**Hand-over note: visit to a brewing group with its own keg depots**

They need a floor-mounted six-axis robot arm with a keg clamp. It takes half-barrel kegs off the filling line and stacks them on pallets, which is now done by hand. The group runs its machines itself and its own fitters repair them. With other fillers who have asked for the same, plan 2,000 a year.

- **Keg:** 396 mm across, 600 mm long, 73 kg full, 148 mm clear between its two rolling hoops. It arrives wet, is held round its side without scratches, and must not drop if the air fails.
- **Rating:** 210 kg at the tool face, clamp included, because some depots will fit heads of their own. Tool face to ISO 9409-1-125-6-M10. Reach 2,655 mm to the wrist centre.
- **Layout:** line and pallets stand all round it, so no blind sector.
- **Speed:** at least 80°/s on the three main axes and 100°/s on the wrist axes, each moving alone.
- **Site:** flat concrete, 1.4 m square at most. Under 2,000 kg with its floor fixing but without a keg, so that a forklift can move it. Beer and rinse water run over it.
- **Repairs:** one fitter changes any motor on site within two hours. After the robot has been lifted out and set back, taught points return within 1 mm. An overrun at full speed and load may cost small parts, but no main part of the arm or its drives.
- **Supply:** our standard six-axis controller in its own cabinet, 200 V three-phase, and air at 6 bar.
- **Cost:** €30,000 works cost without the cabinet.

We are a machine builder with our own machining and assembly. Tooling for the whole robot must stay under €300,000.

# The design

## What the keg and the reach ask

The payload weighs 210 × 9.81 = 2,060 N. With its centre at the wrist centre it stands 2,343 mm in front of the shoulder at full reach and asks 4.8 kN m there, before the arm's own weight. A full keg weighs 716 N. Its axis hangs 875 mm from the wrist centre, which makes 627 N m; the clamp adds about 240.

## Design decisions

1. **Links that give the reach.** J2 stands 312 mm out from J1. The lower arm is 1,075 mm long, the forearm's axis lies 225 mm above the elbow, and the wrist centre is 1,280 mm along it. With J2 at its 76° limit, 312 + 1,075 sin 76° + √(225² + 1,280²) = 2,655 mm.

2. **Springs carry half the shoulder load.** Without help, J2 would need a reducer of about twice the size. A counterweight 600 mm behind J2 would have to weigh 5,950 / (9.81 × 0.6 × sin 76°) = 1,040 kg, which breaks the 2,000 kg limit. Four nested springs pull in a swinging can instead. At 76° they pull 24.2 kN on a lever of 246 mm: 5,950 N m. The rod's pin sits 250 mm behind J2, so the pull is slackest with the arm upright, where little is needed.

3. **Two motor sizes, bought reducers.** J1 to J3 share a 30 N m motor, J4 to J6 a 12 N m one, and J2 and J3 share a reducer. Fewer kinds serve both the cost aim and the fitters' stores. The reducers' own main bearings carry the joints; their moment ratings are to be confirmed with the supplier.

| Axis | Needed | Reducer rating | Motor at stall | Speed at 4,000 rpm |
|---|---|---|---|---|
| J1 | inertia only, about 3,600 kg m² stretched: 1.2 s to 95°/s | 4,900 N m | 30 × 220 = 6,600 | 109°/s |
| J2 | after the springs, up to 5,500 N m with 210 kg near the wrist, 6,580 at the wrist's full moment (estimates) | 6,000 | 30 × 245 = 7,350 | 98°/s |
| J3 | 2,060 N × 1.30 m + about 1,400 = 4,100 N m; at the wrist's full moment 4,100 + 1,470 = 5,570 | 6,000 | 7,350 | 98°/s |
| J4 | about 870 N m with a keg held sideways | 1,470 | 12 × 195 = 2,340 | 123°/s |
| J5 | about 870 N m | 1,570 | 12 × 187 = 2,250 | 128°/s |
| J6 | inertia; the keg is centred on the axis | 800 | 12 × 117 = 1,400 | 205°/s |

   A depot's own 210 kg head may have its centre of mass at most 1,470 / 2,060 = 0.71 m from J4's and J5's axes, a little less with the wrist's own weight, and 800 / 2,060 = 0.39 m from J6's.

4. **Wrist motors behind the elbow.** On the wrist, three 15 kg motors would add 45 × 9.81 × 1.3 = 570 N m to J3, stand in the spray, and need cables across up to two turning joints. They sit behind the elbow and drive three concentric shafts. Mitre gears turn the corners to J5 and J6. Gear pairs at the elbow slow the mitres to under 5 m/s at the rated axis speeds.

5. **Cast links.** A welded body would cost fitting and straightening 2,000 times a year. Metal moulds for pieces this large would use up the tooling budget. Sand castings suit both limits best. The heavy links are ductile iron. The lower arm is a cored box beam with walls of about 10 mm. The forearm is aluminium A356, because its weight acts on J2 and J3. At its 154 mm section, 2,060 N × 0.86 m + 1,570 N m gives about 18 MPa, against a fatigue strength of about 60.

6. **A full circle with a hard stop.** A fixed 44 mm stop and the turret's 52 mm tab, 365 mm out, would blind 15°. The stop therefore swings 27° each way in a flared pocket and lets J1 pass 180° from either side.

7. **Overruns of J1 to J3 end in cheap steel.** Rubber alone cannot take a stretched arm at full speed. Steel cups under the buffers fold instead, and the J1 stop bends. Estimates: J1's stop takes 6.5 kJ against 6.1; J2's cup 150 kN × 30 mm = 4.5 kJ against 4.1; J3's pair 115 kN × 24 mm = 2.76 kJ against 2.1.

8. **A clamp that does not rely on friction.** Two 63 mm cylinders push 0.6 × π/4 × 63² = 1,870 N each. The pads reach 28° past the keg's widest line, so even a frictionless keg needs 2 × 1,870 × tan 28° = 1,990 N to pull it out. The 140 mm pads sit between the hoops, which hold the keg endwise. Racks and a pinion keep it centred. Check valves trap the air if the supply fails. Trapped air leaks away in time, so each cylinder also has a spring-applied rod lock. Supply air holds it open; without air it grips the rod with 2,000 N, more than the cylinder's push. The locks add 80 mm to each cylinder, and the beam is 862 mm long to suit, because the open jaws come within 5 mm of them. Their grip and length are to be confirmed with the supplier.

9. **Putting it back in its place.** The base stands on two 20 mm pins 784 mm apart, one in a hole and one in a slot. The slot's 0.02 mm of play becomes 0.07 mm at full reach. Each axis has gauge holes that line up at zero.

10. **Cables and hoses.** The harness rises through an 80 mm pipe in J1, crosses to the arm's left side and loops past J2 and J3. No motor cable crosses the wrist. Only the clamp's air hose and signal cable do, in spiral wrap.

11. **Water and grease.** O-rings close the motor and reducer seats, and lip seals the wrist's shafts. Iron is painted. The jaws are stainless 304, since they hold the wet keg.

## Making

- **Base, swivel body, lower arm, elbow casing, wrist body, tilting housing, balancer can:** ductile iron, sand cast. 3 mm is left on the machined faces; bores and seats are then cut.
- **Forearm, gear case:** A356, sand cast, then turned or milled.
- **Gears:** 16MnCr5, turned, teeth hobbed or milled, case-hardened; spur gears ground, mitres lapped.
- **Drive shafts, pull rod, trunnion pins:** 42CrMo4, turned. Rod pin: 16MnCr5, hardened and ground.
- **Springs:** coiled right and left hand in turn, ends ground, peened and preset.
- **Wrist cover (6061), balancer cover (S355), cable pipe and tool flange (C45):** turned. Rod eye: C45, drop forged.
- **J1 stop, fork bars and pockets:** S355, plasma cut or sawn.
- **Panels, sheet covers, brackets:** S235 sheet, laser cut, bent where needed. Floor plate: S235, 1,200 × 1,250 × 30 mm, plasma cut.
- **Clamp:** sawn and turned 6061; jaws of laser-cut and rolled 304, welded, then faced; NBR pads.
- **Crush cups:** turned from hot-rolled S235. J3 buffers: NBR, moulded.
- **Bought:** motors, reducers, bearings, seals, cylinders, guides, valve, connectors.

## Assembly and service

1. Build the J1 reducer into the swivel body, add base and cable pipe, and set the whole on the floor plate's pins.
2. Fit the J1 motor, the J2 reducer, the lower arm and the J2 motor.
3. Nest the three shafts in the forearm, bolt it to the elbow casing, hang the casing on the arm, and add its four motors.
4. Shim the wrist's mitre gears on the bench, then fit the wrist.
5. Lay the harness with J1 at zero. Close the balancer under a press and pin it in with the arm upright.
6. Fit panel, covers and clamp; grease; set the zeros.

Each motor unbolts from outside with its gear on its shaft. The arm is propped first, because the brake leaves with the motor.

## Check against the brief

- **210 kg:** to be tested for heat in J2's motor. With keg and clamp J2's drive holds about 4,500 N m. With 210 kg at the wrist's full moment it holds about 6,580, which is 90% of motor stall. Lifting, losses in the gears leave only about 0.8 × 7,350 = 5,880, so the motor's rms torque over the heaviest cycle must be worked out before release. If that is above the motor's continuous rating, J2 needs a larger motor or stronger springs. The reducer's 6,000 is a life rating, not a limit: at 6,580 all the time it would still last (6,000 / 6,580)^(10/3) = 74% of its rated hours.
- **Reach:** met, 2,655 mm.
- **Tool face:** met, six M10 on 125 mm with an 80 mm pilot.
- **No blind sector:** met, ±180°.
- **Speeds:** met; the controller limits J1 to J3 to 95, 90 and 95°/s and J4 to J6 to 120, 120 and 190°/s, and the motors reach all of these.
- **Floor space:** met, 1,200 × 1,250 mm.
- **Mass:** met, about 1,660 kg without keg; clamp and floor plate are estimates. Four pockets bolted to the base take the forks.
- **Keg held wet and without air:** both to be tested. With air the margin is 1,990 N against 716 N. Without air a frictionless keg pushes each rod back with 716 / (2 × tan 28°) = 673 N, and its lock holds 2,000. J1's swing at full reach and 95°/s adds 73 × 3.53 × 1.66² = 710 N at right angles to the weight, which makes √(716² + 710²) = 1,010 N on the keg and at most 950 N on each rod; the tests must include an emergency stop. Whether the NBR pads leave the keg unscratched is to be tested too.
- **Beer and rinse water:** missed on outside parts of blackened steel, such as the clamp's racks and pinion and the tool flange, which rust there; they must change to stainless or plated steel. The rest is to be tested.
- **Motor change in two hours:** to be tested.
- **Return within 1 mm:** to be tested; the pins account for 0.07 mm.
- **Overrun:** missed on J5, which has no stop beyond the controller's limit, so its housing can strike the wrist's neck. It needs a renewable crush stop; the energy it must take has to be worked out. The housing meets the neck less than 2° past the 125° limit, about 5 mm at that radius, so the limit must also come in far enough for the stop to fold. J4 and J6 have no stop either, and an overrun there can tear the clamp's hose. On J1 to J3 to be tested by drop tests. With J2's rear limit at −60° and J3's downward one at −76°, the balancer can and the forearm would touch the lower arm in about the last degree of a full overrun. The limits therefore stand at −57° and −73°, their stops with them; the full reach uses neither end.
- **Supply:** met for 200 V and 6 bar; plugs and signals are to be tested with the cabinet.
- **€30,000 and the tooling limit:** not costed. Sand castings, shared motors and reducers, and plain sheet parts serve them, but both sums need suppliers' prices for bought parts, castings, patterns and dies before release.

Weak spots still open: the clamp's hose loops bend to about 42 mm radius and hang up to 500 mm off the axis, so kegs are set down with the wrist turned to suit. If the makers of hose and cable ask for a larger radius in motion, the loops must grow. The buyer must say whether the pallets leave room for them. The foundry must section the first wrist bodies, balancer cans and lower arms for shrinkage. The balancer's springs work at up to 890 MPa, so their wire is 54SiCr6, preset, and needs a fatigue test. The lower arm's hub and the elbow casing need strain gauges on the first robot.

I have not yet drawn J5's stop and closer limit into the model below. They hold up its release, because they alter castings.

design.py (build123d, millimetres) builds the pieces and their assembly, and ends with product, the parts list, where each made piece names the folder of its shop programs. Its other words: bodies: what moves as one, the first standing still; joins: how the copies of a body hold; joints: a tree, each at 0 in the pose drawn; stops: copies that meet at the end of a range; loops: pins that close a linkage; couples: gears, screws, belts and cables; followers: pushed along until they touch; springs: their two ends; order: each copy with the way it comes from, and how far; show: about six seconds of the product at work; stands: false if it is held, hung or bolted down; mounted: what a wall, door or bench holds; pushed: stays until it is moved on; yearly: how many are made in a year; spec: the ratings, loads, sizes and flows of such a product; drives: what moves each axis; tools: tool points with their payload; harnesses: wires and cables with their ends, holds and runs, cut to length. Part 1 of 6:

FILE: design.py
"""Six-axis keg-handling robot: 210 kg payload, 2655 mm reach, with spring balancer, keg clamp and floor plate."""
import math
from collections import defaultdict
from functools import cache
from typing import NamedTuple

from build123d import *


# ---------------------------------------------------------------- axes
# Each link has x forward, y to the left and z up when all axes stand at zero.
SHOULDER_X, SHOULDER_Z = 312, 670
ARM_LENGTH = 1075
ELBOW_OFFSET = 225
FOREARM_LENGTH = 1280
FLANGE_X = 235
BASE_HEADING = 180
POSE = {"J1": 95, "J2": -28, "J3": -41, "J4": 90, "J5": 63, "J6": 33}
RANGE = {"J1": (-180, 180), "J2": (-57, 76), "J3": (-73, 150), "J4": (-360, 360), "J5": (-125, 125), "J6": (-360, 360)}  # J3 against the lower arm; with J2 it makes 356 against the horizon
SPEED = {"J1": 95, "J2": 90, "J3": 95, "J4": 120, "J5": 120, "J6": 190}

# ---------------------------------------------------------------- standards and fits
STOCK = 3  # machining allowance of the castings
LEAD = 1  # lead-in chamfer
TIGHT, SNUG = 0.015, 0.011  # a bearing's pressed ring: m5 on a shaft (k5 up to 20 mm), N7 in a bore
EASY = 0.02  # its other ring slides to its place by hand: H7 or g6
SLIP = 0.04  # play of a running or sliding fit, off the shaft
PITCH = {4: 0.7, 5: 0.8, 6: 1, 8: 1.25, 10: 1.5, 12: 1.75, 16: 2, 20: 2.5, 33: 2}
CLEAR = {4: 4.5, 5: 5.5, 6: 6.6, 8: 9, 10: 11, 12: 13.5, 16: 17.5, 20: 24}
HEAD = {4: 7, 5: 8.5, 6: 10, 8: 13, 10: 16, 12: 18, 16: 24, 20: 30}  # ISO 4762
HEX_KEY = {4: 3, 5: 4, 6: 5, 8: 6, 10: 8, 12: 10, 16: 14, 20: 17}
BEARINGS = {6002: (15, 32, 9), 6804: (20, 32, 7), 6004: (20, 42, 12), 6206: (30, 62, 16), 6809: (45, 58, 7), 6012: (60, 95, 18), 6914: (70, 100, 16), 6816: (80, 100, 10), 6828: (140, 175, 18)}
SEALED = [6804, 6809, 6816]  # greased for life
SHIM, SHIMS = 0.5, {20: 28, 30: 42, 60: 75}  # packs of DIN 988 leaves: thickness; bore and outside
DOWEL, DOWEL_GRIP = (10, 20), 0.02  # a diamond pin beside a pilot; its round half is pressed into a P7 hole, and the closed joint shuts it in
DIAMOND = (9.94, 2, 30)  # its other half, for an H7 hole: diameter, width of the two lands, degrees of relief
WASHER = (13, 24, 2.5)  # ISO 7089 M12, 300 HV
CIRCLIPS = {19: (18, 2.5, 1.2), 20: (19, 2.6, 1.2), 30: (28.6, 3.5, 1.5), 44: (41.5, 4.6, 1.75), 60: (57, 5.8, 2), 68: (65, 6.5, 2.5), 80: (78.2, 2.8, 2)}  # DIN 471, the last a snap ring SW: groove, width, thickness
BORE_CLIPS = {45: (46.2, -2.3, 1.5), 62: (65, -5.5, 2), 95: (97.5, -4.5, 2.5)}  # DIN 472 and snap ring SB, the width inward
CLIP_GROOVE = {1.2: 1.3, 1.5: 1.6, 1.75: 1.85, 2: 2.15, 2.5: 2.65}
CLAMP_GROUPS = {2: (42, 26, 33), 4: (59, 40, 42), 5: (71, 52, 58)}  # DIN 3015-1 block clamps: length, screw centres, height
CLAMPS = {"Trunk clamp": (35, 5), "Arm clamp": (28, 5), "Conduit clamp": (28, 4), "Wrist clamp": (15, 2)}  # bore, group
CLAMP_SCREWS = {size: [(0, -centres / 2), (0, centres / 2)] for size, (_, centres, _) in CLAMP_GROUPS.items()}  # the cable runs along x
CORD, CORD_GROOVE, CORD_DEPTH = 2.5, 3.4, 2  # O-rings: squeezed by 20%, in grooves that they fill to 72%


def journal(number, pressed=True):
    d = BEARINGS[number][0]
    return d + (TIGHT if d > 20 else SNUG) if pressed else d - EASY


def housing_bore(number, pressed=False):
    return BEARINGS[number][1] + (-TIGHT if pressed else EASY)


def ring(count, circle, start=0.0, centre=(0, 0)):
    """Points spaced evenly on a bolt circle."""
    return [polar(circle / 2, start + 360 * k / count, centre) for k in range(count)]


def polar(radius, angle, centre=(0, 0)):
    return centre[0] + radius * math.cos(math.radians(angle)), centre[1] + radius * math.sin(math.radians(angle))


def grid(xs, ys):
    return [(x, y) for x in xs for y in ys]


def both(half):
    """An outline that is symmetric about its first axis."""
    return half + [(x, -y, *r) for x, y, *r in reversed(half)]


def at(origin, normal, x_dir=None):
    """The plane through origin that looks along a named axis."""
    z_dir = [0, 0, 0]
    z_dir["XYZ".index(normal[1])] = int(normal[0] + "1")
    return Plane(origin, x_dir or ((0, 1, 0) if normal[1] == "X" else (1, 0, 0)), tuple(z_dir))


def side(y):
    """A side view at y: its coordinates are x and z, and it looks to the right."""
    return at((0, y, 0), "-Y")


def level(z):
    return at((0, 0, z), "+Z")


def across(x, z=0):
    """A cross section at x: its coordinates are y and z."""
    return at((x, 0, z), "+X")


class Holes(NamedTuple):
    """Drilled holes; the plane looks out of the metal."""
    plane: Plane
    points: list
    d: float
    depth: float
    tapped: bool = False
    drilled: float = 0  # depth of the tap drill, where it runs on into a cavity or through
    reamed: bool = False

    @property
    def drill_d(self):
        return round(self.d - PITCH[self.d] + 0.01, 1) if self.tapped else self.d

    @property
    def tip(self):
        return 0.3 * self.drill_d if self.drill_d <= 25 else 0

    @property
    def drill_depth(self):
        return self.drilled or self.depth + (3 * PITCH[self.d] if self.tapped else 0)


class Seat(NamedTuple):
    """A milled round face or bore; the plane is its floor and looks toward the cutter."""
    plane: Plane
    d: float
    depth: float = 0  # of the finished wall; 0 for an open face
    opening: float = 0  # the hole that the floor already has
    boss: float = 0  # a spigot that is left standing, as high as depth
    points: list = [(0, 0)]
    lead: float = 0
    square: bool = False


class Gear(NamedTuple):
    module: float
    teeth: int
    pressure: float = 20
    backlash: float = 0.07  # off each gear of a ground pair
    blank: float = 0  # outside diameter, where the tips are cut back

    @property
    def pitch_d(self):
        return self.module * self.teeth

    @property
    def tip_d(self):
        return self.blank or self.pitch_d + 2 * self.module

    @property
    def root_d(self):
        return self.pitch_d - 2.5 * self.module


# ---------------------------------------------------------------- servo motors: flange face at z = 0, shaft along +z
class Motor(NamedTuple):
    name: str
    square: float
    flange: float
    body: float
    length: float
    pilot: float
    circle: float
    bolt: int
    shaft: float
    shaft_length: float
    key: float
    torque: float
    kg: float

    @property
    def bolts(self):
        return ring(4, self.circle, 45)

    @property
    def cap_holes(self):
        return Holes(at((0, 0, -self.body), "-Z"), ring(4, self.square - 6, 22.5), 4, 12, tapped=True)


MAIN_MOTOR = Motor("AC servo motor 200 V 5.5 kW 30 N m 4000 rpm with shaft seal, 90 V brake and absolute encoder", 174, 18, 218, 258, 114.3, 200, 12, 35, 79, 10, 30, 25)
WRIST_MOTOR = Motor("AC servo motor 200 V 2.7 kW 12 N m 4000 rpm with shaft seal, 90 V brake and absolute encoder", 130, 13, 258, 298, 110, 145, 8, 24, 36, 8, 12, 15)
KEY_FROM = 12
CAP_FLOOR = 11  # under the heads of the red cap's screws
MOTOR_PILOT = 8
SOCKET_OUT = 18  # sockets stand this far off the motor
KEY_HEIGHT = 3  # DIN 6885, above the shaft


# ---------------------------------------------------------------- cycloidal reducers: the case's seat at z = 0, output toward +z
class Reducer(NamedTuple):
    kind: str
    torque: float  # rated, N m
    outer: float
    pilot: float
    spigot: float  # length behind the seat
    flange: float
    face: float  # the carrier's output face
    hub: float
    race: tuple  # radial and axial section of the main bearings
    bore: float
    sun: float
    crank_circle: float
    gears: float  # width of the first stage
    case_bolt: tuple  # count, thread, circle
    hub_bolt: tuple  # count in each of three groups, thread, circle, degrees apart
    dowel_circle: float  # the pilot centres the hub, and one diamond pin between two groups clocks it
    ratio: float
    kg: tuple  # case, carrier, discs, each bearing, each crank, input gear
    face_seal: float = 0  # bore of the O-ring in the output face, where the carrier is open
    through: bool = False  # the carrier is bolted from behind
    sunk: float = 0  # counterbores in the case
    tapped: bool = False  # the case is tapped

    @property
    def name(self):
        return f"{self.kind} reducer {self.torque} N m {self.ratio}:1 with output seal"

    @property
    def case_points(self):
        return ring(self.case_bolt[0], self.case_bolt[2], 180 / self.case_bolt[0])

    @property
    def hub_points(self):
        count, _, circle, step = self.hub_bolt
        return [polar(circle / 2, 120 * group + step * (k - (count - 1) / 2)) for group in range(3) for k in range(count)]

    @property
    def dowel_points(self):
        return [polar(self.dowel_circle / 2, 60)]

    @property
    def cranks(self):
        return ring(3, self.crank_circle, 60)

    @property
    def first_stage(self):
        return self.crank_circle / self.sun - 1

    @property
    def nose(self):
        return self.face - 5

    @property
    def pilot_length(self):
        return min(self.spigot, 14)

    @property
    def gear_z(self):
        return -self.spigot - 1 - self.gears

    @property
    def disc(self):
        return (self.nose + self.spigot - 2 * self.race[1]) / 2


J1_REDUCER = Reducer("hollow cycloidal", 4900, 490, 410, 28, 46, 62, 350, (18, 22), 132, 131.9, 240, 12, (16, 12, 452), (4, 16, 270, 16), 270, 38, (26, 30, 21, 2.6, 1.2, 5), 150, sunk=13)
MAIN_REDUCER = Reducer("cycloidal", 6000, 370, 328, 45, 22, 70, 270, (16, 28), 40, 36, 170, 12, (16, 12, 346), (4, 16, 210, 17), 210, 245, (11, 22, 15, 2, 1.2, 1.2))
# By friction the wrist's hubs hold 4600, 4200 and 1600 N m, and each one's pin about 600 more, against peaks of 3675, 3925 and 2000
J4_REDUCER = Reducer("hollow cycloidal", 1470, 236, 192, 22, 58, 65, 160, (7, 20), 80, 79.9, 122, 10, (12, 8, 214), (3, 12, 124, 22), 124, 45, (8, 4.5, 3, 0.4, 0.2, 1.7), 144, through=True, tapped=True)
J5_REDUCER = Reducer("cycloidal", 1570, 244, 190, 12, 18, 58, 140, (12, 16), 30, 48, 94, 10, (12, 10, 216), (3, 12, 114, 20), 114, 59, (5.2, 4.2, 3.4, 0.5, 0.18, 0.6), 130, through=True)
# J5's case is bolted straight to the tilting housing, where it holds 8700 N m. The cover has screws of its own, whose holes also take the screws that jack the reducer out
J5_COVER_HOLES = Holes(at((0, 0, 0), "-Z"), ring(12, J5_REDUCER.case_bolt[2]), 6, J5_REDUCER.flange, tapped=True)
J6_REDUCER = Reducer("cycloidal", 800, 200, 160, 20, 20, 31, 126, (7, 12), 26, 28, 82, 8, (8, 8, 181), (3, 8, 100, 18), 108, 62, (2.8, 2.8, 1.4, 0.25, 0.16, 0.28), 36, sunk=8)
HUB_RECESS = 3
# New grease goes in on the motor's side of the three large reducers and drives the old through them, out of a drain in the carrier's output plate. The plugs on the motor's side let the air out
MAIN_DRAIN = Holes(level(MAIN_REDUCER.face), [(0, 0)], 12, 20, tapped=True, drilled=MAIN_REDUCER.race[1] + 6)
J1_PORTS, J1_PORT_D, J1_PORT_SEAL = ring(3, 300, 80), 8, 12  # the first leads on into the base; the others let the grease in from the gear room

# ---------------------------------------------------------------- floor plate and base (z = 0: the base's underside)
PLATE = (1200, 1250, 30)
ANCHORS = grid((-500, 500), (-540, -240, 240, 540))
BASE_FOOT = both([(330, 280, 8), (290, 320, 8), (-370, 320, 8), (-400, 290, 8)])
BASE_WALL = both([(334, 172, 8), (238, 152, 25), (132, 247, 25), (142, 324, 8), (-222, 324, 8), (-212, 238, 25), (-310, 158, 8)])
BASE_SKIRT = both([(324, 160, 8), (234, 143, 30), (123, 244, 30), (132, 315, 8), (-212, 315, 8), (-203, 234, 30), (-324, 136, 8)])
BASE_ROOM = both([(317, 153, 10), (230, 135, 25), (114, 240, 25), (122, 306, 10), (-202, 306, 10), (-195, 230, 25), (-300, 142, 10)])
FOOT_Z, WALL_Z, HOOD_Z, BASE_Z = 35, 145, 196, 200
BASE_BOLTS = both([(205, 280), (240, 215), (-270, 280), (-302, 220)])
BASE_BOLT_Z = 32
BASE_PINS, BASE_PIN, BASE_PIN_OUT = [(290, 215), (-365, -215)], (20, 40), 14  # they put the base back in its taught place
BASE_SLOT = (BASE_PIN[0] + 2, BASE_PIN[0] + EASY)  # the first pin stands in a hole, the second in a slot that points at it: length, width
PANEL_X, PANEL_Z = -470, 98
PANEL = (330, 176, 4)
PANEL_SCREWS = grid((-152, 0, 152), (-78, 78))
PANEL_SOCKETS = {"Power socket": ((-72, 0), 130), "Signal socket": ((72, 0), 103)}  # 24B and 16B bulkhead housings: place, screw centres
SOCKET_SCREWS = {name: grid((-16, 16), (-centres / 2, centres / 2)) for name, (_, centres) in PANEL_SOCKETS.items()}
PANEL_AIR, PANEL_IO, PANEL_EARTH = (116, -28), (116, 20), (-116, -36)
BATTERY_AT = (0, 18)
BRACKET_DROP, BRACKET_REACH = 32, 227  # the panel carries the first harness clamp, so that both come out together
BATTERY_SCREWS = [(0, -47), (0, 47)]
FORK_X = (290, -356)
FORK_BAR = (80, 350, 30)  # 180 MPa with robot and floor plate on two pockets, 270 in a jolt of 1.5 g
FORK_BAR_Y = 243
FORK_SCREWS_Y = (260, 292)
FORK_POCKET = (140, 200, 100, 6)
FORK_POCKET_Y = 480
PIPE = (90, 80, 220)
PIPE_FLANGE = (122, 10)
PIPE_LEAD = (15, 4)  # the cone that takes the pipe's O-ring into the base, to ISO 3601-2, its edges dressed round: degrees, length
BOOT = (112, 54, 90)  # a rubber cone over the pipe's mouth and its seal: skirt, neck, height
PIPE_SCREWS = ring(4, 108, 45)
ROOF_Z = 170
# The J1 stop stands in a greased, flared pocket. The table's tab tips it to either wall, which lets J1 just past 180 degrees. An overrun bends it at 8.1 kN m, and it is renewed.
# It takes 6.5 kJ before its tip is under the tab; the stretched arm brings 5.0 with 210 kg at full speed, and its rotor 1.1
STOP = (50, 44, 195)  # thickness, width, length from its pin
STOP_X, STOP_Z, STOP_PIN, STOP_SWING = -365, 142, (20, 90), 27
TAB = (376, 334, 52)  # its nose has straight flanks, which push the stop squarely: reach, from where, width

# ---------------------------------------------------------------- swivel body
TABLE_D = 580
TABLE_Z = BASE_Z + J1_REDUCER.face
DECK_Z, DECK_T = 368, 22
DECK = [(-205, -252, 12), (115, -252, 30), (292, -62, 20), (292, 190, 40), (110, 385, 40), (-335, 388, 12), (-335, -75, 12), (-205, -110, 40)]
# Under the balancer the deck is thicker, and carries the left cheek's share of the springs' pull back to the table
PLINTH, PLINTH_Z = [(-335, 4, 12), (-150, 4, 20), (40, 154, 20), (124, 300, 20), (84, 388, 12), (-335, 388, 12)], DECK_Z + 18
J1_PINION, J1_GEAR = Gear(2.5, 20), Gear(2.5, 116)
J1_MOTOR_Y = -(J1_PINION.pitch_d + J1_GEAR.pitch_d) / 2
J1_MOTOR_Z = 492
J1_GEAR_Z, J1_GEAR_WIDTH = 308, 22
J1_GEAR_SCREWS = ring(6, 114)
J1_ROOF_Z = 336
J1_BEARING_Z, J1_FLOOR_Z = 402, 400  # the pinion's bearing floats above the floor of its bore
SEAL = (90, 110, 12)
MOTOR_TO_SEAT = 170  # J2 and J3
J2_SEAT_Y = 120
DRUM_D, RING_D, RING_Y = 430, 356, -72
# Each J2 stop is a steel cup under a rubber cap, sunk in its lug. An overrun folds the cup at 150 kN for up to 30 mm, until the arm lands on the lug's rim, and the cup is renewed.
# That is 4.5 kJ; the stretched arm brings 3.1 with 210 kg at full speed, its rotor 0.7 and its weight 0.3 on the way. Outside, wall, floor, height
CUP = (60, 3.5, 4, 46)
CUP_CAP, CUP_PLUG, CUP_POCKET, OVERRUN = 4, 3, 76, 7  # the cap above and in the cup; room for the folds; degrees from the first touch to the rim
PAD_RADIUS, PAD_Y, LUG_TIP = 258, 67, 48
FRONT_BLOCK, REAR_BLOCK, BLOCK_Y = 48, -2, 36  # striking faces on the lower arm, degrees forward of its length; their right side
PAD_SCREWS = [(-16, 0), (16, 0)]
GUARD_SCREWS = [(-142, 450), (-142, 525), (-214, 765)]
POST_LENGTH = 74

# ---------------------------------------------------------------- balancer (z along the rod, from the trunnions)
TRUNNION_X, BALANCER_Y = -292, 200
EAR_Y = (-25, 30, 370, 412)
CRANK = 250  # the rod's pin behind J2
CAN_D, CAN_BORE, CAN_REAR, CAN_FRONT = 300, 274, -205, 264
CAN_BOSS = 167.5
TRUNNION_SHIM = (45, 55, 2)  # DIN 988, chosen at fitting to suit the cast cheeks
COVER_D, COVER_T = 324, 16
COVER_BOLTS = ring(8, 300, 22.5)
CAP_SCREWS = ring(2, 140, 90)
PIN_D = 45
PIN_SCREWS = ring(4, 74, 45)
BUSH = (45, 50, 20)
ROD_D, ROD_THREAD = 45, 33
PISTON_Z, PISTON_T, PISTON_RIM = -171, 17, (260, 3)  # with the arm upright
EYE_D, EYE_WIDTH, EYE_SHANK, EYE_PIN = 80, 52, 70, 35
EYE_BEARING, EYE_SEAL = (EYE_PIN, 45, 30), (EYE_PIN, 45, 4)  # needles on the hardened pin, rated 40 kN or more, greased through it between two seals
ARM_EAR_Y = (142, 172, 228, 258)
# The springs are wound right and left in turn. They pull 11.6 kN with the arm upright and 24.2 kN at full reach, and give J2 3120 N m at 35 degrees and 5950 at 76:
# of what arm and 210 kg ask, 5500 N m at most are left to the drive. The wires, 54SiCr6 tempered to 1750 MPa, peened and preset, work between 425 and 890 MPa at the inside of the coil.
# With their ends ground they are 48 to 54 mm off solid at 76 degrees, as EN 13906-1 asks of cycled springs, and 14 at the end of an overrun. Outside, wire, active coils, free length
SPRINGS = {"Outer spring": (264, 20, 5, 650), "Second spring": (216, 16, 6.25, 665), "Third spring": (176, 13, 7.5, 650), "Inner spring": (142, 11, 9.25, 615)}
SPRING_STEPS = {name: 3 * k for k, name in enumerate(SPRINGS)}  # on piston and cover each spring stands on the step that centres the next larger one
COVER_SPIGOT, SPRING_PILOT = 4, 30
ROD_NUT = (50, 33)  # DIN 980: across flats, height
GUIDE = (60, 83)  # bronze bush: seat, length
WIPER = (ROD_D, GUIDE[0], 7)

# ---------------------------------------------------------------- lower arm (origin on J2)
ARM_HUB_D, ARM_TOP_D = 410, 388
ARM_HUB_Y, ARM_TOP_Y = (123, 262), (245, 348)
ARM_WEB, ARM_WALL = 21, 10
# z, rear x, front x, right y, left y, how much narrower the right face is on each side
ARM_ROWS = [(30, -186, 190, 132, 252, 4), (160, -122, 202, 122, 290, 10), (300, -76, 202, 108, 345, 18), (450, -74, 194, 130, 380, 22), (600, -84, 180, 166, 386, 22),
            (750, -100, 164, 205, 376, 16), (880, -130, 158, 240, 358, 8), (1010, -168, 168, 252, 340, 3)]
ARM_CORE_Z = (490, 630)
ARM_PAD_Y = 390
ARM_CABLE_X = 45
ARM_CLAMP_Z = (385, 735)
ARM_COVER_SCREWS = grid((ARM_CABLE_X - 58, ARM_CABLE_X + 58), (460, 660))
# Each J3 buffer is a rubber cover on two steel cups. An overrun folds the pair at 115 kN for up to 24 mm, and the buffer is renewed.
# That is 2.7 kJ; the forearm brings 0.9 with 210 kg at full speed, its rotor 0.8 and its weight 0.4 on the way
J3_PAD, J3_CUP = (60, 30, 50), (22, 2.5, 4, 46)
J3_PAD_RADIUS, J3_PAD_Y, J3_POST = 230, 206, 36
J3_LUG_TIP = J3_PAD_RADIUS + J3_PAD[0] / 2
J3_LUG = [(184, -30, 0), (182, 0, 12), (J3_LUG_TIP, 0, 5), (J3_LUG_TIP, 28, 8), (76, 104, 0)]  # along its striking face, behind it, corner radius

# ---------------------------------------------------------------- elbow casing and forearm (origin on J3; the forearm's on its own axis)
J3_SEAT_Y = 220
GEARBOX_X = (130, 153, 221, 247)  # motor face, cavity from and to, forearm face
GEARBOX_HALF = 150
WRIST_PINIONS = {"J4": Gear(2, 18), "J5": Gear(2, 23), "J6": Gear(2, 28)}
CENTRE_GEARS = {"J4": Gear(2, 78), "J5": Gear(2, 73), "J6": Gear(2, 68)}  # they slow the mitres to under 5 m/s
GEAR_CENTRES = 96
MOTOR_ANGLE = {"J4": 45, "J5": 135, "J6": 225}
GEAR_X = {"J6": 156, "J5": 178.5, "J4": 202}
GEAR_WIDTH = 16
SPLINES = {"J6": Gear(1, 18, 25, 0.06, 19.4), "J5": Gear(1, 42, 25, 0.06, 43.4), "J4": Gear(1.5, 44, 25, 0.06, 68)}
FOREARM_FLANGE = (280, 18)
FOREARM_BOLTS = ring(12, 244, 15)
FOREARM_DOWEL = 122  # above the axis
FOREARM_PILOT = (200, 14)
FOREARM_END = 945
# x, outside radius
FOREARM_ROWS = [(268, 104), (300, 93), (350, 83), (420, 77), (600, 75), (800, 75)]
FOREARM_BELL = [(822, 81), (850, 85), (880, 100), (905, 126)]
FOREARM_WALL = 13
FOREARM_BOSSES = (392, 577, 757)
FOREARM_BOSS_Z = 96
FOREARM_BEARING_X, TAIL_BEARING_X = 242, 138
TAIL_FLOAT = 0.5
# Lip seals close the elbow's gearbox and the wrist against the dry forearm and the gaps between the shafts
SHAFT_SEALS = {"J4": (75, 95, 10), "J5": (45, 58, 7), "J6": (20, 32, 7)}
FOREARM_SEAL_X = (260, 908)
FRONT_BEARING_X = {"J5": 967, "J6": 1016}

# ---------------------------------------------------------------- wrist (origin at its centre)
WRIST_FACE = FOREARM_END + J4_REDUCER.face - FOREARM_LENGTH
WRIST_FLANGE = (240, 42)
WRIST_BOLT_BORE = 196  # the flange's back is faced down to this diameter, and left bare, for the screws' heads
NECK_D, HEAD_D = 120, 156
NECK_BORE_X = (-232, -136)
HEAD_Y = -62
J5_SEAT_Y = HEAD_Y - J5_REDUCER.face
SIDE_X = 120
CROSS_GEAR, SIDE_GEAR = Gear(2.5, 54), Gear(2.5, 42)
LARGE_MITRE, SMALL_MITRE = Gear(5, 16, 25, 0.1), Gear(4, 12, 25, 0.08)
MITRE_FACE = {LARGE_MITRE: 14, SMALL_MITRE: 9}
MITRE_BACK = {LARGE_MITRE: 48, SMALL_MITRE: 30}
CROSS_BEARING_Y = 50
CHEEK_Y = (92, 104, 127)  # gear case: underside, floor, rim
CHEEK_JOURNAL_Y = 109  # the end of the wrist body's journal
CHEEK_SEAL, CHEEK_SEAL_Y, SLEEVE_Y = (85, 100, 9), 84, 78  # a lip seal under the journal's bearing, in the same bore. It runs on a ground sleeve, which is also the bearing's shoulder
CHEEK_BOSS = (116, 81)  # round the seal: diameter, end
SPUR_Y = (111, 123)
CHEEK_D = (170, 134)
CHEEK_SCREWS = grid((SIDE_X - 26, SIDE_X + 16), (-42, 42))
CHEEK_COVER_SCREWS = [polar(79.5, a) for a in (85, 150, 210, 275)] + [polar(62, a, (SIDE_X, 0)) for a in (-80, 0, 80)]
J6_SEAT_X = 188
TOOL_FLANGE = (160, FLANGE_X - J6_SEAT_X - J6_REDUCER.face)  # ISO 9409-1-125-6-M10
TOOL_BOLTS = ring(6, 125, 30)
TOOL_DOWEL = [polar(62.5, 180)]
TOOL_PILOT = (80, 8)

# ---------------------------------------------------------------- gripper (z out of the flange, the jaws move along y)
KEG_D, KEG_LENGTH, KEG_Z = 396, 600, 640
SPACER = (150, 68, 95)  # outside, bore, length
BEAM = (150, 862, 30)
BEAM_Z = SPACER[2] + BEAM[2]
RAIL = (23, 220, 22)  # size 25 profile rail
RAIL_X, RAIL_Y = 61, 185
RAIL_SINK = 3  # the rails lie in milled rebates, against their edges
RAIL_SCREWS = grid([0], (-90, -30, 30, 90))
CARRIAGE = (48, 84, 40)
CARRIAGE_Y = (128, 216)  # two to a rail, to bear the jaw's 1000 N m
CARRIAGE_SCREWS = grid((-17.5, 17.5), (-17.5, 17.5))
JAW_FOOT = (174, 182, 10)
JAW_PLATE, JAW_SHEET, JAW_PAD = 6, 4, 6
JAW_WIDTH = 140  # the pads lie between the keg's rolling hoops, which hold it endwise
JAW_ARC = (-58, 28)
JAW_TRAVEL = (-8, 32)  # it closes past the keg by more than the frame's give (3) and the keg's tolerance (2)
JAW_PINION, JAW_POST = Gear(2, 18, backlash=0.16), 20  # with the two racks it keeps the keg centred
RACK, RACK_TEETH = (20, 20), range(-8, 27)  # height, width; teeth counted from the pinion
CYLINDER = (78, 89, 63, 16)  # ISO 21287 with 40 stroke: square, length, bore, rod
ROD_LOCK = 80  # length of the lock on the cylinder's front; springs close it, and supply air holds it open
CYLINDER_Z = BEAM_Z + 95
CYLINDER_SCREWS = grid((-28.25, 28.25), (-28.25, 28.25))
ROD_SCREW = (12, 12, 10, 16)  # ISO 7379: shoulder and its length, thread and its length. The jaw floats 1 mm across it each way
ROD_WASHER = (13, 37, 3)  # ISO 7093, one on each side of the jaw's back; they are chosen to leave it up to 0.25 of end play
END_PLATE = (150, 175, 15)
END_SCREWS = grid((-55, -20, 20, 55), [0])
VALVE = (70, 84, 60)
VALVE_SCREWS = [(0, -34), (0, 34)]
VALVE_RISE = 50


# ================================================================ features
def outline(corners, plane=Plane.XY):
    """A sketch through corners (x, y) or (x, y, radius)."""
    with BuildSketch() as sketch:
        turn = sum(a[0] * b[1] - b[0] * a[1] for a, b in zip(corners, corners[1:] + corners[:1]))
        Polygon(*[c[:2] for c in corners][::1 if turn > 0 else -1], align=None)
        for x, y, *radius in corners:
            if radius and radius[0]:
                fillet(sketch.vertices().sort_by_distance((x, y, 0))[0], radius[0])
    return plane * sketch.sketch


def box(width, height, radius=0, centre=(0, 0)):
    return [(centre[0] + i * width / 2, centre[1] + j * height / 2, radius) for i, j in ((1, 1), (-1, 1), (-1, -1), (1, -1))]


def octagon(flats, radius=0):
    return [(*p, radius) for p in ring(8, flats / math.cos(math.pi / 8), 22.5)]


def repeated(planes, feature):
    """A feature on its plane, or on each of a list of planes."""
    return [plane * feature for plane in (planes if isinstance(planes, list) else [planes])]


def slab(plane, corners, length, edge=0, draft=0, mode=Mode.ADD):
    """Extrudes an outline; edge rounds the far face's rim, and without draft the near one's too."""
    with BuildPart() as feature:
        extrude(outline(corners), length, taper=draft)
        if edge:
            ends = feature.faces().sort_by(Axis.Z)
            fillet(ends[-1].edges() + ([] if draft else ends[0].edges()), edge)
    add(repeated(plane, feature.part), mode=mode)


def turned(plane, profile, mode=Mode.ADD):
    """Revolves a profile of (diameter, z) or (diameter, z, radius) about the plane's normal."""
    with BuildPart() as feature:
        revolve(outline([(d / 2, *rest) for d, *rest in profile], Plane.XZ), Axis.Z)
    add(repeated(plane, feature.part), mode=mode)


def barrel(plane, d, start, end, bore=0, edge=0, mode=Mode.ADD):
    turned(plane, [(bore, start), (d, start, edge), (d, end, edge), (bore, end)], mode)


def blend(radius):
    """Fillets the corners where the last feature meets the piece."""
    fillet(edges(Select.NEW), radius)


def drill(*patterns):
    tools = []
    for holes in patterns:
        d, deep = holes.drill_d, holes.drill_depth
        thread = [(holes.d, 1), (holes.d, -holes.depth), (d, -holes.depth)] if holes.tapped else [(d, 1)]
        with BuildPart() as tool:
            turned(Plane.XY, [(0, 1), *thread, (d, -deep), (0, -deep - holes.tip)])
        tools += [holes.plane * Pos(*p) * tool.part for p in holes.points]
    add(tools, mode=Mode.SUBTRACT)


def machine(*seats):
    tools = []
    for seat in seats:
        top, c = seat.depth + STOCK + 1, seat.lead
        wall = [(seat.d, seat.depth - c), (seat.d + 2 * c, seat.depth), (seat.d + 2 * c, top)] if c and not seat.boss else [(seat.d, top)]
        boss = [(seat.boss - 2 * c, top), (seat.boss - 2 * c, seat.depth), (seat.boss, seat.depth - c)] if c and seat.boss else [(seat.boss, top)]
        with BuildPart() as tool:
            if seat.square:
                slab(Plane.XY, box(seat.d, seat.d, 9), top)
            else:
                turned(Plane.XY, [(seat.boss, 0), (seat.d, 0), *wall, *boss])
        tools += [seat.plane * Pos(*p) * tool.part for p in seat.points]
    add(tools, mode=Mode.SUBTRACT)


def motor_seats(plane, motor, opening):
    """Face and pilot bore for a motor's flange."""
    return [Seat(plane, motor.square + 8, opening=motor.pilot - 2 * STOCK, square=True), Seat(plane.offset(-MOTOR_PILOT - 1), motor.pilot, MOTOR_PILOT + 1, opening, lead=LEAD)]


def reducer_seats(plane, unit, face):
    """Face and pilot bore for a reducer's case."""
    deep, cored = unit.pilot_length + 1, unit.pilot - 2 * STOCK
    return [Seat(plane, face, opening=cored), Seat(plane.offset(-deep), unit.pilot, deep, cored, lead=LEAD)]


def case_holes(plane, unit):
    return Holes(plane, unit.case_points, unit.case_bolt[1], 2 * unit.case_bolt[1] + 2, tapped=True)


def dowel_holes(plane, points, pressed=False):
    return Holes(plane, points, DOWEL[0] - DOWEL_GRIP * pressed, DOWEL[1] / 2 + 1.5, reamed=True)


def hub_dowel(face, unit):
    """The hole for a reducer's dowel in the link's face, which looks at the carrier."""
    return dowel_holes(face, [(x, -y) for x, y in unit.dowel_points], pressed=True)


def zero_hole(origin, normal):
    """Each axis has one on both sides of its seam. Only at zero are they parallel and take the mastering gauge's two pins."""
    return Holes(at(origin, normal), [(0, 0)], 6, 11, reamed=True)


def half_tooth(gear, radius, backlash):
    """Half the angle that an involute tooth takes at a radius, in degrees."""
    alpha = math.radians(gear.pressure)
    roll = math.acos(min(gear.pitch_d / 2 * math.cos(alpha) / radius, 1))
    return math.degrees((math.pi * gear.module / 2 - backlash) / gear.pitch_d + math.tan(alpha) - alpha - math.tan(roll) + roll)


@cache
def toothed(gear):
    """The outline of a spur gear or spline, with a tooth on +x."""
    root, tip = gear.root_d / 2, gear.tip_d / 2
    start = max(root, gear.pitch_d / 2 * math.cos(math.radians(gear.pressure)))
    flank = [(r, half_tooth(gear, r, gear.backlash)) for r in (start, (start + tip) / 2, tip)]
    step, foot = 360 / gear.teeth, flank[0][1]
    edges = []
    for middle in (k * step for k in range(gear.teeth)):
        for way in (-1, 1):
            edges.append(Edge.make_three_point_arc(*[polar(r, middle + way * half) for r, half in flank]))
            if start > root:
                edges.append(Edge.make_line(polar(root, middle + way * foot), polar(start, middle + way * foot)))
        edges.append(Edge.make_line(polar(tip, middle - flank[2][1]), polar(tip, middle + flank[2][1])))
        edges.append(Edge.make_line(polar(root, middle + foot), polar(root, middle + step - foot)))
    return Face(Wire(edges))


def cut_teeth(gear, start, end):
    with BuildPart() as gaps:
        barrel(Plane.XY, gear.tip_d + 1, start, end)
        extrude(level(start) * toothed(gear), end - start, dir=(0, 0, 1), mode=Mode.SUBTRACT)
    add(gaps.part, mode=Mode.SUBTRACT)


def spline_bore(spline):
    return spline.pitch_d - 1.4 * spline.module


def spline_socket(spline):
    """The corners of a broached spline."""
    flank = [(r, half_tooth(spline, r, -0.03)) for r in (spline_bore(spline) / 2 - 0.1, spline.pitch_d / 2, spline.tip_d / 2 + 0.1)]
    return [polar(r, 360 * k / spline.teeth + way * half) for k in range(spline.teeth) for way in (-1, 1) for r, half in flank[::-way]]


def broach_spline(spline, start, end):
    slab(level(start), spline_socket(spline), end - start, mode=Mode.SUBTRACT)


def keyway_reach(shaft):
    return shaft / 2 + KEY_HEIGHT + 0.3


def broach_keyway(shaft, key, start, end):
    slab(level(start), box(keyway_reach(shaft), key, centre=(keyway_reach(shaft) / 2, 0)), end - start, mode=Mode.SUBTRACT)


class Round(NamedTuple):
    """A turned piece along z: its outside and its bore from the lower end up, as (diameter, z), and its grooves as (diameter, from, width)."""
    outside: list
    inside: list = []
    grooves: list = []
    recesses: list = []  # grooves in the bore


def steps(start, *lands, bore=False, c=0.5):
    """A stepped contour from lands (diameter, up to z), with a chamfer on each outer corner."""
    sign = 1 if bore else -1
    points, z = [], start
    for k, (d, end) in enumerate(lands):
        free = [not 0 <= n < len(lands) or sign * (lands[n][0] - d) > 2 * c for n in (k - 1, k + 1)]
        points += [(d + sign * 2 * c, z), (d, z + c)] if free[0] and c else [(d, z)]
        points += [(d, end - c), (d + sign * 2 * c, end)] if free[1] and c else [(d, end)]
        z = end
    return points


def turn(piece):
    inside = piece.inside or [(0, piece.outside[0][1]), (0, piece.outside[-1][1])]
    turned(Plane.XY, piece.outside + [p for p in inside[::-1] if p not in piece.outside])
    for d, start, width in piece.grooves:
        barrel(Plane.XY, d + 12, start, start + width, d, mode=Mode.SUBTRACT)
    for d, start, width in piece.recesses:
        barrel(Plane.XY, d, start, start + width, mode=Mode.SUBTRACT)


# ================================================================ base
PANEL_FACE = at((PANEL_X, 0, PANEL_Z), "-X", (0, -1, 0))
BASE_TOP_SEATS = [Seat(level(BASE_Z + HUB_RECESS), J1_REDUCER.pilot + 4, opening=PIPE[0] - 2 * STOCK),
                  Seat(level(BASE_Z), J1_REDUCER.hub, HUB_RECESS, PIPE[0] - 2 * STOCK, lead=LEAD),
                  Seat(level(ROOF_Z - STOCK - 1), PIPE[0], BASE_Z - ROOF_Z + STOCK + 1, PIPE[0] - 2 * STOCK),
                  Seat(level(BASE_BOLT_Z), 40, points=BASE_BOLTS)]
BASE_ROOF = at((0, 0, ROOF_Z), "-Z")
STOP_FACE = at((STOP_X - STOP_PIN[1] / 2, 0, STOP_Z), "-X")
FRONT_PADS = [(318, -95), (318, 95)]
BASE_ROOF_SEATS = [Seat(BASE_ROOF, 304, opening=PIPE[0] - 2 * STOCK)]
PIPE_MOUTH = PIPE[0] + 2 * PIPE_LEAD[1] * math.tan(math.radians(PIPE_LEAD[0]))
SLOT_FLOOR = Plane((*BASE_PINS[1], BASE_PIN_OUT + 2), Vector(BASE_PINS[0]) - Vector(BASE_PINS[1]), (0, 0, -1))
BASE_DOWEL = hub_dowel(level(BASE_Z), J1_REDUCER)
J1_DRAIN = at((J1_PORTS[0][0], -248, BASE_Z - 14), "-Y")
BASE_HOLES = [Holes(level(BASE_BOLT_Z), BASE_BOLTS, CLEAR[20], BASE_BOLT_Z + 1),
              Holes(level(BASE_Z + 2 * STOCK), J1_REDUCER.hub_points, CLEAR[16], BASE_Z - ROOF_Z + 3 * STOCK + 1),
              Holes(level(FOOT_Z), both(grid(FORK_X, FORK_SCREWS_Y)), 16, 29, tapped=True, drilled=FOOT_Z + STOCK + 1),
              Holes(BASE_ROOF, PIPE_SCREWS, 6, 13, tapped=True), Holes(PANEL_FACE, PANEL_SCREWS, 6, 11, tapped=True),
              Holes(STOP_FACE, [(0, 0)], STOP_PIN[0], STOP_PIN[1] + 2, reamed=True), Holes(at((0, 0, 0), "-Z"), [(x, -y) for x, y in BASE_PINS[:1]], BASE_PIN[0], BASE_PIN_OUT + 2, reamed=True),
              BASE_DOWEL, zero_hole((0, -248, BASE_Z), "-Y"),
              Holes(J1_DRAIN, [(0, 0)], 12, 18, tapped=True, drilled=102), Holes(level(BASE_Z), [(J1_PORTS[0][0], -J1_PORTS[0][1])], J1_PORT_D, 14),
              *[Holes(at((-40, 324 * way, 72), name), grid((-115, 115), (-52, 52)), 12, 22, tapped=True) for way, name in ((1, "+Y"), (-1, "-Y"))]]


@cache
def base_outside():
    with BuildPart() as base:
        bottom = level(-STOCK)
        slab(bottom, BASE_FOOT, FOOT_Z + STOCK, 4, draft=1.5)
        slab(bottom, BASE_WALL, WALL_Z + STOCK, 4, draft=1.2)
        blend(8)
        slab(bottom, both([(-150, 176, 14), (PANEL_X - 7, 176, 14)]), HOOD_Z + STOCK, 6, draft=1.2)
        blend(8)
        turned(Plane.XY, [(0, 130), (522, 130), (488, 212, 4), (424, 212, 2), (420, BASE_Z + 2 * STOCK), (0, BASE_Z + 2 * STOCK)])
        blend(8)
        with BuildPart():  # the skirt that flares from the cone to the walls
            turned(Plane.XY, [(0, 130), (620, 130), (620, WALL_Z - 3), (510, 166, 40), (480, 204), (0, 204)])
            slab(level(130), BASE_SKIRT, 80, draft=1.5, mode=Mode.INTERSECT)
        slab([at((*p, WALL_Z - 1), "+Z") for p in FRONT_PADS], box(16, 48, 4), 6, 1, draft=5)
        split(bisect_by=PANEL_FACE, keep=Keep.BOTTOM)
        # The J1 stop's pocket
        swing = math.radians(STOP_SWING)
        flare = [(z, 2 * z * math.tan(swing) + STOP[1] / math.cos(swing)) for z in (5, HOOD_Z + 1 - STOP_Z)]
        loft([outline(box(STOP[0] + 5 + z / 22, width, 2, (STOP_X, 0)), level(STOP_Z + z)) for z, width in ((-STOP[1] / 2 - 4, STOP[1] + 8), *flare)], ruled=True, mode=Mode.SUBTRACT)
    return base.part


@cache
def base_casting():
    with BuildPart() as base:
        add(base_outside())
        # The room for the cables, open below
        slab(level(-STOCK - 1), BASE_ROOM, WALL_Z - 13, 5, draft=2, mode=Mode.SUBTRACT)
        with BuildPart(mode=Mode.SUBTRACT):
            slab(level(-STOCK - 1), both([(-186, 158, 20), (PANEL_X + 22, 158, 20)]), HOOD_Z - 14, 8, draft=2)
            slab(across(STOP_FACE.origin.X, STOP_Z), [(y, z, r) for z, y, r in both([(-36, 44, 10), (-4, 44, 10), (42, 72, 0)])], STOP_PIN[1], 3, mode=Mode.SUBTRACT)
        turned(Plane.XY, [(0, 100), (500, 100), (498, 134, 10), (456, 150, 10), (450, ROOF_Z - STOCK, 8), (0, ROOF_Z - STOCK)], Mode.SUBTRACT)
        barrel(Plane.XY, PIPE[0] - 2 * STOCK, 150, 220, mode=Mode.SUBTRACT)
        slab(PANEL_FACE.offset(-40), box(274, 134, 15), 60, mode=Mode.SUBTRACT)
        slab(across(300, 24), box(52, 88, 6), 50, mode=Mode.SUBTRACT)
    return base.part


@cache
def make_base():
    with BuildPart() as base:
        add(base_casting())
        split(bisect_by=Plane.XY, keep=Keep.TOP)
        machine(*BASE_TOP_SEATS, *BASE_ROOF_SEATS)
        turned(BASE_ROOF, [(0, 0), (PIPE_MOUTH, 0), (PIPE[0], -PIPE_LEAD[1]), (0, -PIPE_LEAD[1])], Mode.SUBTRACT)
        with BuildSketch(SLOT_FLOOR):
            SlotOverall(*BASE_SLOT)
        extrude(amount=SLOT_FLOOR.origin.Z, mode=Mode.SUBTRACT)
        drill(*BASE_HOLES)
    return base.part


# ================================================================ swivel body
SHOULDER = (SHOULDER_X, SHOULDER_Z)


def radial(angle, way):
    """A face of a stop that lies on a radius of J2, so many degrees forward of upright, looking forward (1) or back (-1)."""
    out = Vector(math.sin(math.radians(angle)), 0, math.cos(math.radians(angle)))
    return Plane(Vector(SHOULDER_X, PAD_Y, SHOULDER_Z) + out * PAD_RADIUS, out, Vector(out.Z, 0, -out.X) * way)


def on_side(plane, x):
    """Where a point on a plane's x axis lies in the side view."""
    point = plane.from_local_coords((x, 0))
    return point.X, point.Z


J2_TOUCH = {-1: FRONT_BLOCK + RANGE["J2"][1] + 1, 1: REAR_BLOCK + RANGE["J2"][0] - 1}
FRONT_RIM, REAR_RIM = (radial(angle - way * OVERRUN, way) for way, angle in J2_TOUCH.items())
CUP_SEATS = [radial(angle, way).offset(-CUP_CAP - CUP[3]) for way, angle in J2_TOUCH.items()]
TABLE_RIBS, RIB_T = {264: [-38], 278: [-14, 14, 60, 100, 140, 165, 188, 232]}, 16  # reach under the deck: angles round J1
TABLE_FACE = at((0, 0, TABLE_Z), "-Z")
J1_MOTOR_FACE = at((0, J1_MOTOR_Y, J1_MOTOR_Z), "+Z")
J2_SEAT = at((SHOULDER_X, J2_SEAT_Y, SHOULDER_Z), "+Y")
J2_MOTOR_FACE = at((SHOULDER_X, J2_SEAT_Y - MOTOR_TO_SEAT, SHOULDER_Z), "-Y")
EAR_T = EAR_Y[3] - EAR_Y[2]
RIGHT_EAR = at((TRUNNION_X, EAR_Y[1] - EAR_T, SHOULDER_Z), "-Y")
LEFT_EAR = at((TRUNNION_X, EAR_Y[3], SHOULDER_Z), "+Y")
GUSSET_BAR = at((-337, 180, 401), "-X")  # a seat for equipment
SEAL_Z = J1_ROOF_Z + BEARINGS[6828][2] + 2
POST_CLAMP = at((-178, EAR_Y[0] - STOCK, 575), "-Y", (0, 0, -1))
DECK_CLAMPS = [at((-215, 215, PLINTH_Z), "+Z", (1, 1, 0)), at((30, 325, PLINTH_Z), "+Z")]
J1_INLET, J1_OUTLET = at((120, -150, DECK_Z), "+Z"), at((100, 155, DECK_Z), "+Z")

J2_INLET, J2_OUTLET = at((SHOULDER_X + 50, 20, SHOULDER_Z - 125), "-Y"), at((SHOULDER_X - 50, 20, SHOULDER_Z + 125), "-Y")
SWIVEL_SEATS = {
    "underside": [*reducer_seats(TABLE_FACE, J1_REDUCER, J1_REDUCER.outer + 8),
                  Seat(at((0, 0, J1_ROOF_Z), "-Z"), 200, opening=BEARINGS[6828][1] - 2 * STOCK),
                  Seat(at((0, 0, SEAL_Z), "-Z"), housing_bore(6828), SEAL_Z - J1_ROOF_Z, SEAL[1] - 2 * STOCK, lead=LEAD),
                  Seat(at((0, 0, SEAL_Z + SEAL[2]), "-Z"), SEAL[1], SEAL[2], 96, lead=LEAD)],
    "top": [*motor_seats(J1_MOTOR_FACE, MAIN_MOTOR, BEARINGS[6012][1] - 2 * STOCK),
            Seat(at((0, J1_MOTOR_Y, J1_FLOOR_Z), "+Z"), housing_bore(6012), J1_MOTOR_Z - MOTOR_PILOT - 1 - J1_FLOOR_Z, 84, lead=LEAD)],
    "left side": [*reducer_seats(J2_SEAT, MAIN_REDUCER, DRUM_D + 6), Seat(LEFT_EAR, 100, opening=PIN_D - 2 * STOCK),
                  Seat(LEFT_EAR.offset(-EAR_T - 1), PIN_D, EAR_T + 1, PIN_D - 2 * STOCK, lead=LEAD)],
    "right side": [*motor_seats(J2_MOTOR_FACE, MAIN_MOTOR, 108), Seat(RIGHT_EAR, 100, EAR_Y[1] - EAR_T - EAR_Y[0], PIN_D - 2 * STOCK),
                   Seat(RIGHT_EAR.offset(-EAR_T - 1), PIN_D, EAR_T + 1, PIN_D - 2 * STOCK, lead=LEAD)]}
MOTOR_CORE = [(146, -90, 10), (146, -146, 8), (108, -148), (108, -180), (0, -180)]  # from a main reducer's seat to its motor
DECK_HOLES = [Holes(level(z), points, 10, 20, tapped=True, drilled=z - DECK_Z + DECK_T + 1)  # for equipment
              for z, points in ((PLINTH_Z, [*grid((-290, -250), (200, 290)), *grid((-140, -90), [345])]), (DECK_Z, [(130, 325), (170, 285), (210, 245)]))]
GREASE_HOLES = Holes(J2_SEAT.offset(-78), ring(12, 88), CLEAR[6], 13)
SWIVEL_HOLES = [case_holes(TABLE_FACE, J1_REDUCER), case_holes(J2_SEAT, MAIN_REDUCER),
                *[Holes(face, MAIN_MOTOR.bolts, 12, 20, tapped=True) for face in (J1_MOTOR_FACE, J2_MOTOR_FACE)],
                *[Holes(ear, PIN_SCREWS, 8, 16, tapped=True) for ear in (RIGHT_EAR, LEFT_EAR)],
                *[Holes(seat, [(0, 0)], 6, 12, tapped=True) for seat in CUP_SEATS], Holes(CUP_SEATS[0], [(CUP[0] / 2 + 4, 0)], 6, 30),  # the cups' screws; the front pocket's drain (the rear one is open at its side)
                *[Holes(seat, CLAMP_SCREWS[5], 6, 14, tapped=True) for seat in (POST_CLAMP, *DECK_CLAMPS)],
                Holes(side(EAR_Y[0] - STOCK), GUARD_SCREWS, 8, 16, tapped=True),
                *[Holes(port, [(0, 0)], 8, 12, tapped=True, drilled=50) for port in (J1_INLET, J2_INLET)],
                *[Holes(port, [(0, 0)], 12, 20, tapped=True, drilled=42) for port in (J1_OUTLET, J2_OUTLET)],
                Holes(side(DECK[0][1]), grid((-180, -150, 50, 80), [DECK_Z - DECK_T / 2]), 8, 14, tapped=True),
                Holes(GUSSET_BAR, grid([0], (-19, 19)), 12, 20, tapped=True, drilled=30), Holes(side(EAR_Y[0] - STOCK), grid((-270, -245), [770]), 6, 12, tapped=True),
                Holes(Plane((355, -30, 447), (0, 1, 0), (240, 0, -174)), [(0, 0)], 12, 16, tapped=True),
                zero_hole((0, -TABLE_D / 2, TABLE_Z + 9), "-Y"), zero_hole((SHOULDER_X + DRUM_D / 2, J2_SEAT_Y - 12, SHOULDER_Z), "+X")]


@cache
def swivel_casting():
    with BuildPart() as body:
        # Table with the tab that meets the J1 stop, ribs and deck
        low = TABLE_Z - STOCK
        turned(Plane.XY, [(0, low), (TABLE_D, low, 3), (TABLE_D - 2, 284, 6), (500, 302, 20), (436, DECK_Z - 12), (0, DECK_Z - 12)])
        slab(level(low + 1), both([(TAB[0], TAB[2] / 2, 8), (TAB[1], TAB[2] / 2, 12), (262, 95), (250, 95)]), 16, 3)
        blend(3)
        for reach, angles in TABLE_RIBS.items():
            slab([Plane.XZ.rotated((0, 0, angle)).offset(-RIB_T / 2) for angle in angles], [(200, 275), (282, 275), (reach, 352), (200, 352)], RIB_T, 4)
            blend(8)
        slab(side(22), [(220, 266), (364, 266), (364, 281), (220, 340)], 44, 3)
        slab(level(DECK_Z - DECK_T), DECK, DECK_T, 4)
        blend(3)
        barrel(Plane.XY, 220, 350, SEAL_Z + SEAL[2] + 6, edge=4)
        blend(8)
        # Pedestal of the J1 motor
        barrel(J1_MOTOR_FACE, 146, -180, -20)
        slab(J1_MOTOR_FACE.offset(-32), box(178, 178, 16), 32 + STOCK, 2)
        blend(8)
        # Shoulder drum with its leg, the ring round the J2 motor and the motor's pad
        axis = at((SHOULDER_X, 0, SHOULDER_Z), "+Y")
        turned(axis, [(0, J2_SEAT_Y + STOCK), (DRUM_D, J2_SEAT_Y + STOCK), (DRUM_D - 4, 24, 22), (RING_D + 22, 2, 14), (RING_D, RING_Y, 5), (0, RING_Y)])
        slab(side(114), [(70, 352), (288, 352), (310, 405, 40), (*on_side(FRONT_RIM.offset(-32), LUG_TIP), 10), (*on_side(FRONT_RIM, LUG_TIP), 6), on_side(FRONT_RIM, -80), (150, 640)], 94, 5)
        slab(side(24), [(150, 352), (286, 352), (460, 592), (420, 580), (330, 455, 120)], 84, 8)  # the strut's heel reaches back over the table's wall
        slab(side(116), [(104, 384, 14), (268, 384, 14), (292, 432, 14), (200, 470, 60), (130, 530, 6)], 76, mode=Mode.SUBTRACT)
        slab(side(116), [(312, 430, 6), (410, 444, 6), (404, 470, 6), (370, 458, 100), (312, 450, 6)], 72, mode=Mode.SUBTRACT)
        slab(side(102), [on_side(REAR_RIM, -80), (*on_side(REAR_RIM, LUG_TIP), 6), (*on_side(REAR_RIM.offset(-32), LUG_TIP), 10), (130, 615)], 82, 5)  # the arm's beam passes beside it
        blend(8)
        # Right cheek: a beam and a post round the cables' window
        slab(side(EAR_Y[1]), [(-262, 352), (-250, 480, 60), (-372, 668, 62), (-290, 792, 30), (70, 792, 150), (230, 846), (200, 520), (110, 470, 40), (100, 352)], EAR_Y[1] - EAR_Y[0] + STOCK, 6)
        slab(side(EAR_Y[1] + 2), [(-126, DECK_Z + 8, 20), (62, DECK_Z + 8, 20), (100, 640, 60), (10, 752, 60), (-126, 752, 40)], 64, mode=Mode.SUBTRACT)
        slab(side(-8), [(62, 770, 7), (116, 708, 7), (146, 792, 7)], 22, mode=Mode.SUBTRACT)
        slab(side(EAR_Y[1] + 2), [(-232, 395, 15), (-150, 395, 15), (-150, 745, 15), (-225, 745, 15)], 30, mode=Mode.SUBTRACT)
        # Left cheek on its plinth, with its gusset
        slab(level(DECK_Z - DECK_T), PLINTH, PLINTH_Z - DECK_Z + DECK_T, 4)
        slab(side(EAR_Y[3] + STOCK), [(-338, 349, 8), (4, 349, 8), (-255, 748, 52), (-364, 700, 52), (-338, 520, 100)], EAR_Y[3] - EAR_Y[2] + STOCK, 6)
        blend(8)
        slab(across(-332), [(150, 355), (385, 355), (385, 565), (150, 432, 10)], 22, 5)
        blend(8)
        slab(across(-380), [(392, 340), (392, 500, 100), (416, 600), (430, 600), (430, 340)], 400, mode=Mode.SUBTRACT)
        slab(GUSSET_BAR, box(30, 78, 12), -8, 2)
        # Cored rooms
        turned(CUP_SEATS, [(0, 0), (CUP_POCKET, 0), (CUP_POCKET + 2, CUP[3]), (0, CUP[3])], Mode.SUBTRACT)
        slab(CUP_SEATS[1], box(CUP_POCKET - 6, CUP_POCKET / 2, centre=(0, -CUP_POCKET / 3)), CUP[3], mode=Mode.SUBTRACT)
        turned(axis, [(0, RING_Y - 1), (RING_D - 26, RING_Y - 1), (RING_D - 36, 20, 10), (0, 20)], Mode.SUBTRACT)
        slab(J2_MOTOR_FACE.offset(-75), box(178, 178, 16), 75 + STOCK)
        slab(side(60), [polar(radius, angle, SHOULDER) for radius, way in ((180, 1), (200, -1)) for angle in range(138, 229, 15)[::way]], 54, mode=Mode.SUBTRACT)
        cored = MAIN_REDUCER.pilot - 2 * STOCK
        turned(J2_SEAT, [(0, 5), (cored, 5), (cored, -38, 4), (DRUM_D - 40, -42, 10), (DRUM_D - 46, -78, 16), (72, -78), (72, -90), *MOTOR_CORE], Mode.SUBTRACT)
        cored, seat = J1_REDUCER.pilot - 2 * STOCK, BEARINGS[6828][1] - 2 * STOCK
        turned(Plane.XY, [(0, 250), (cored, 250), (cored, J1_ROOF_Z - STOCK, 8), (seat, J1_ROOF_Z - STOCK), (seat, SEAL_Z - 5), (104, SEAL_Z - 5), (104, SEAL_Z + 9), (96, SEAL_Z + 9), (96, 392), (0, 392)], Mode.SUBTRACT)
        seat, floor = BEARINGS[6012][1] - 2 * STOCK, J1_FLOOR_Z + STOCK - J1_MOTOR_Z
        turned(J1_MOTOR_FACE, [(0, 5), (108, 5), (108, -6), (seat, -6), (seat, floor), (84, floor), (84, -146), (62, -152), (62, -192), (0, -192)], Mode.SUBTRACT)
        barrel(RIGHT_EAR, PIN_D - 2 * STOCK, -450, 10, mode=Mode.SUBTRACT)
    return body.part


@cache
def make_swivel_body():
    with BuildPart() as body:
        add(swivel_casting())
        machine(*sum(SWIVEL_SEATS.values(), []))
        drill(*DECK_HOLES, GREASE_HOLES, *SWIVEL_HOLES)
    return body.part


# ================================================================ lower arm
ARM_HUB_FACE = at((0, J2_SEAT_Y + MAIN_REDUCER.face, 0), "-Y")
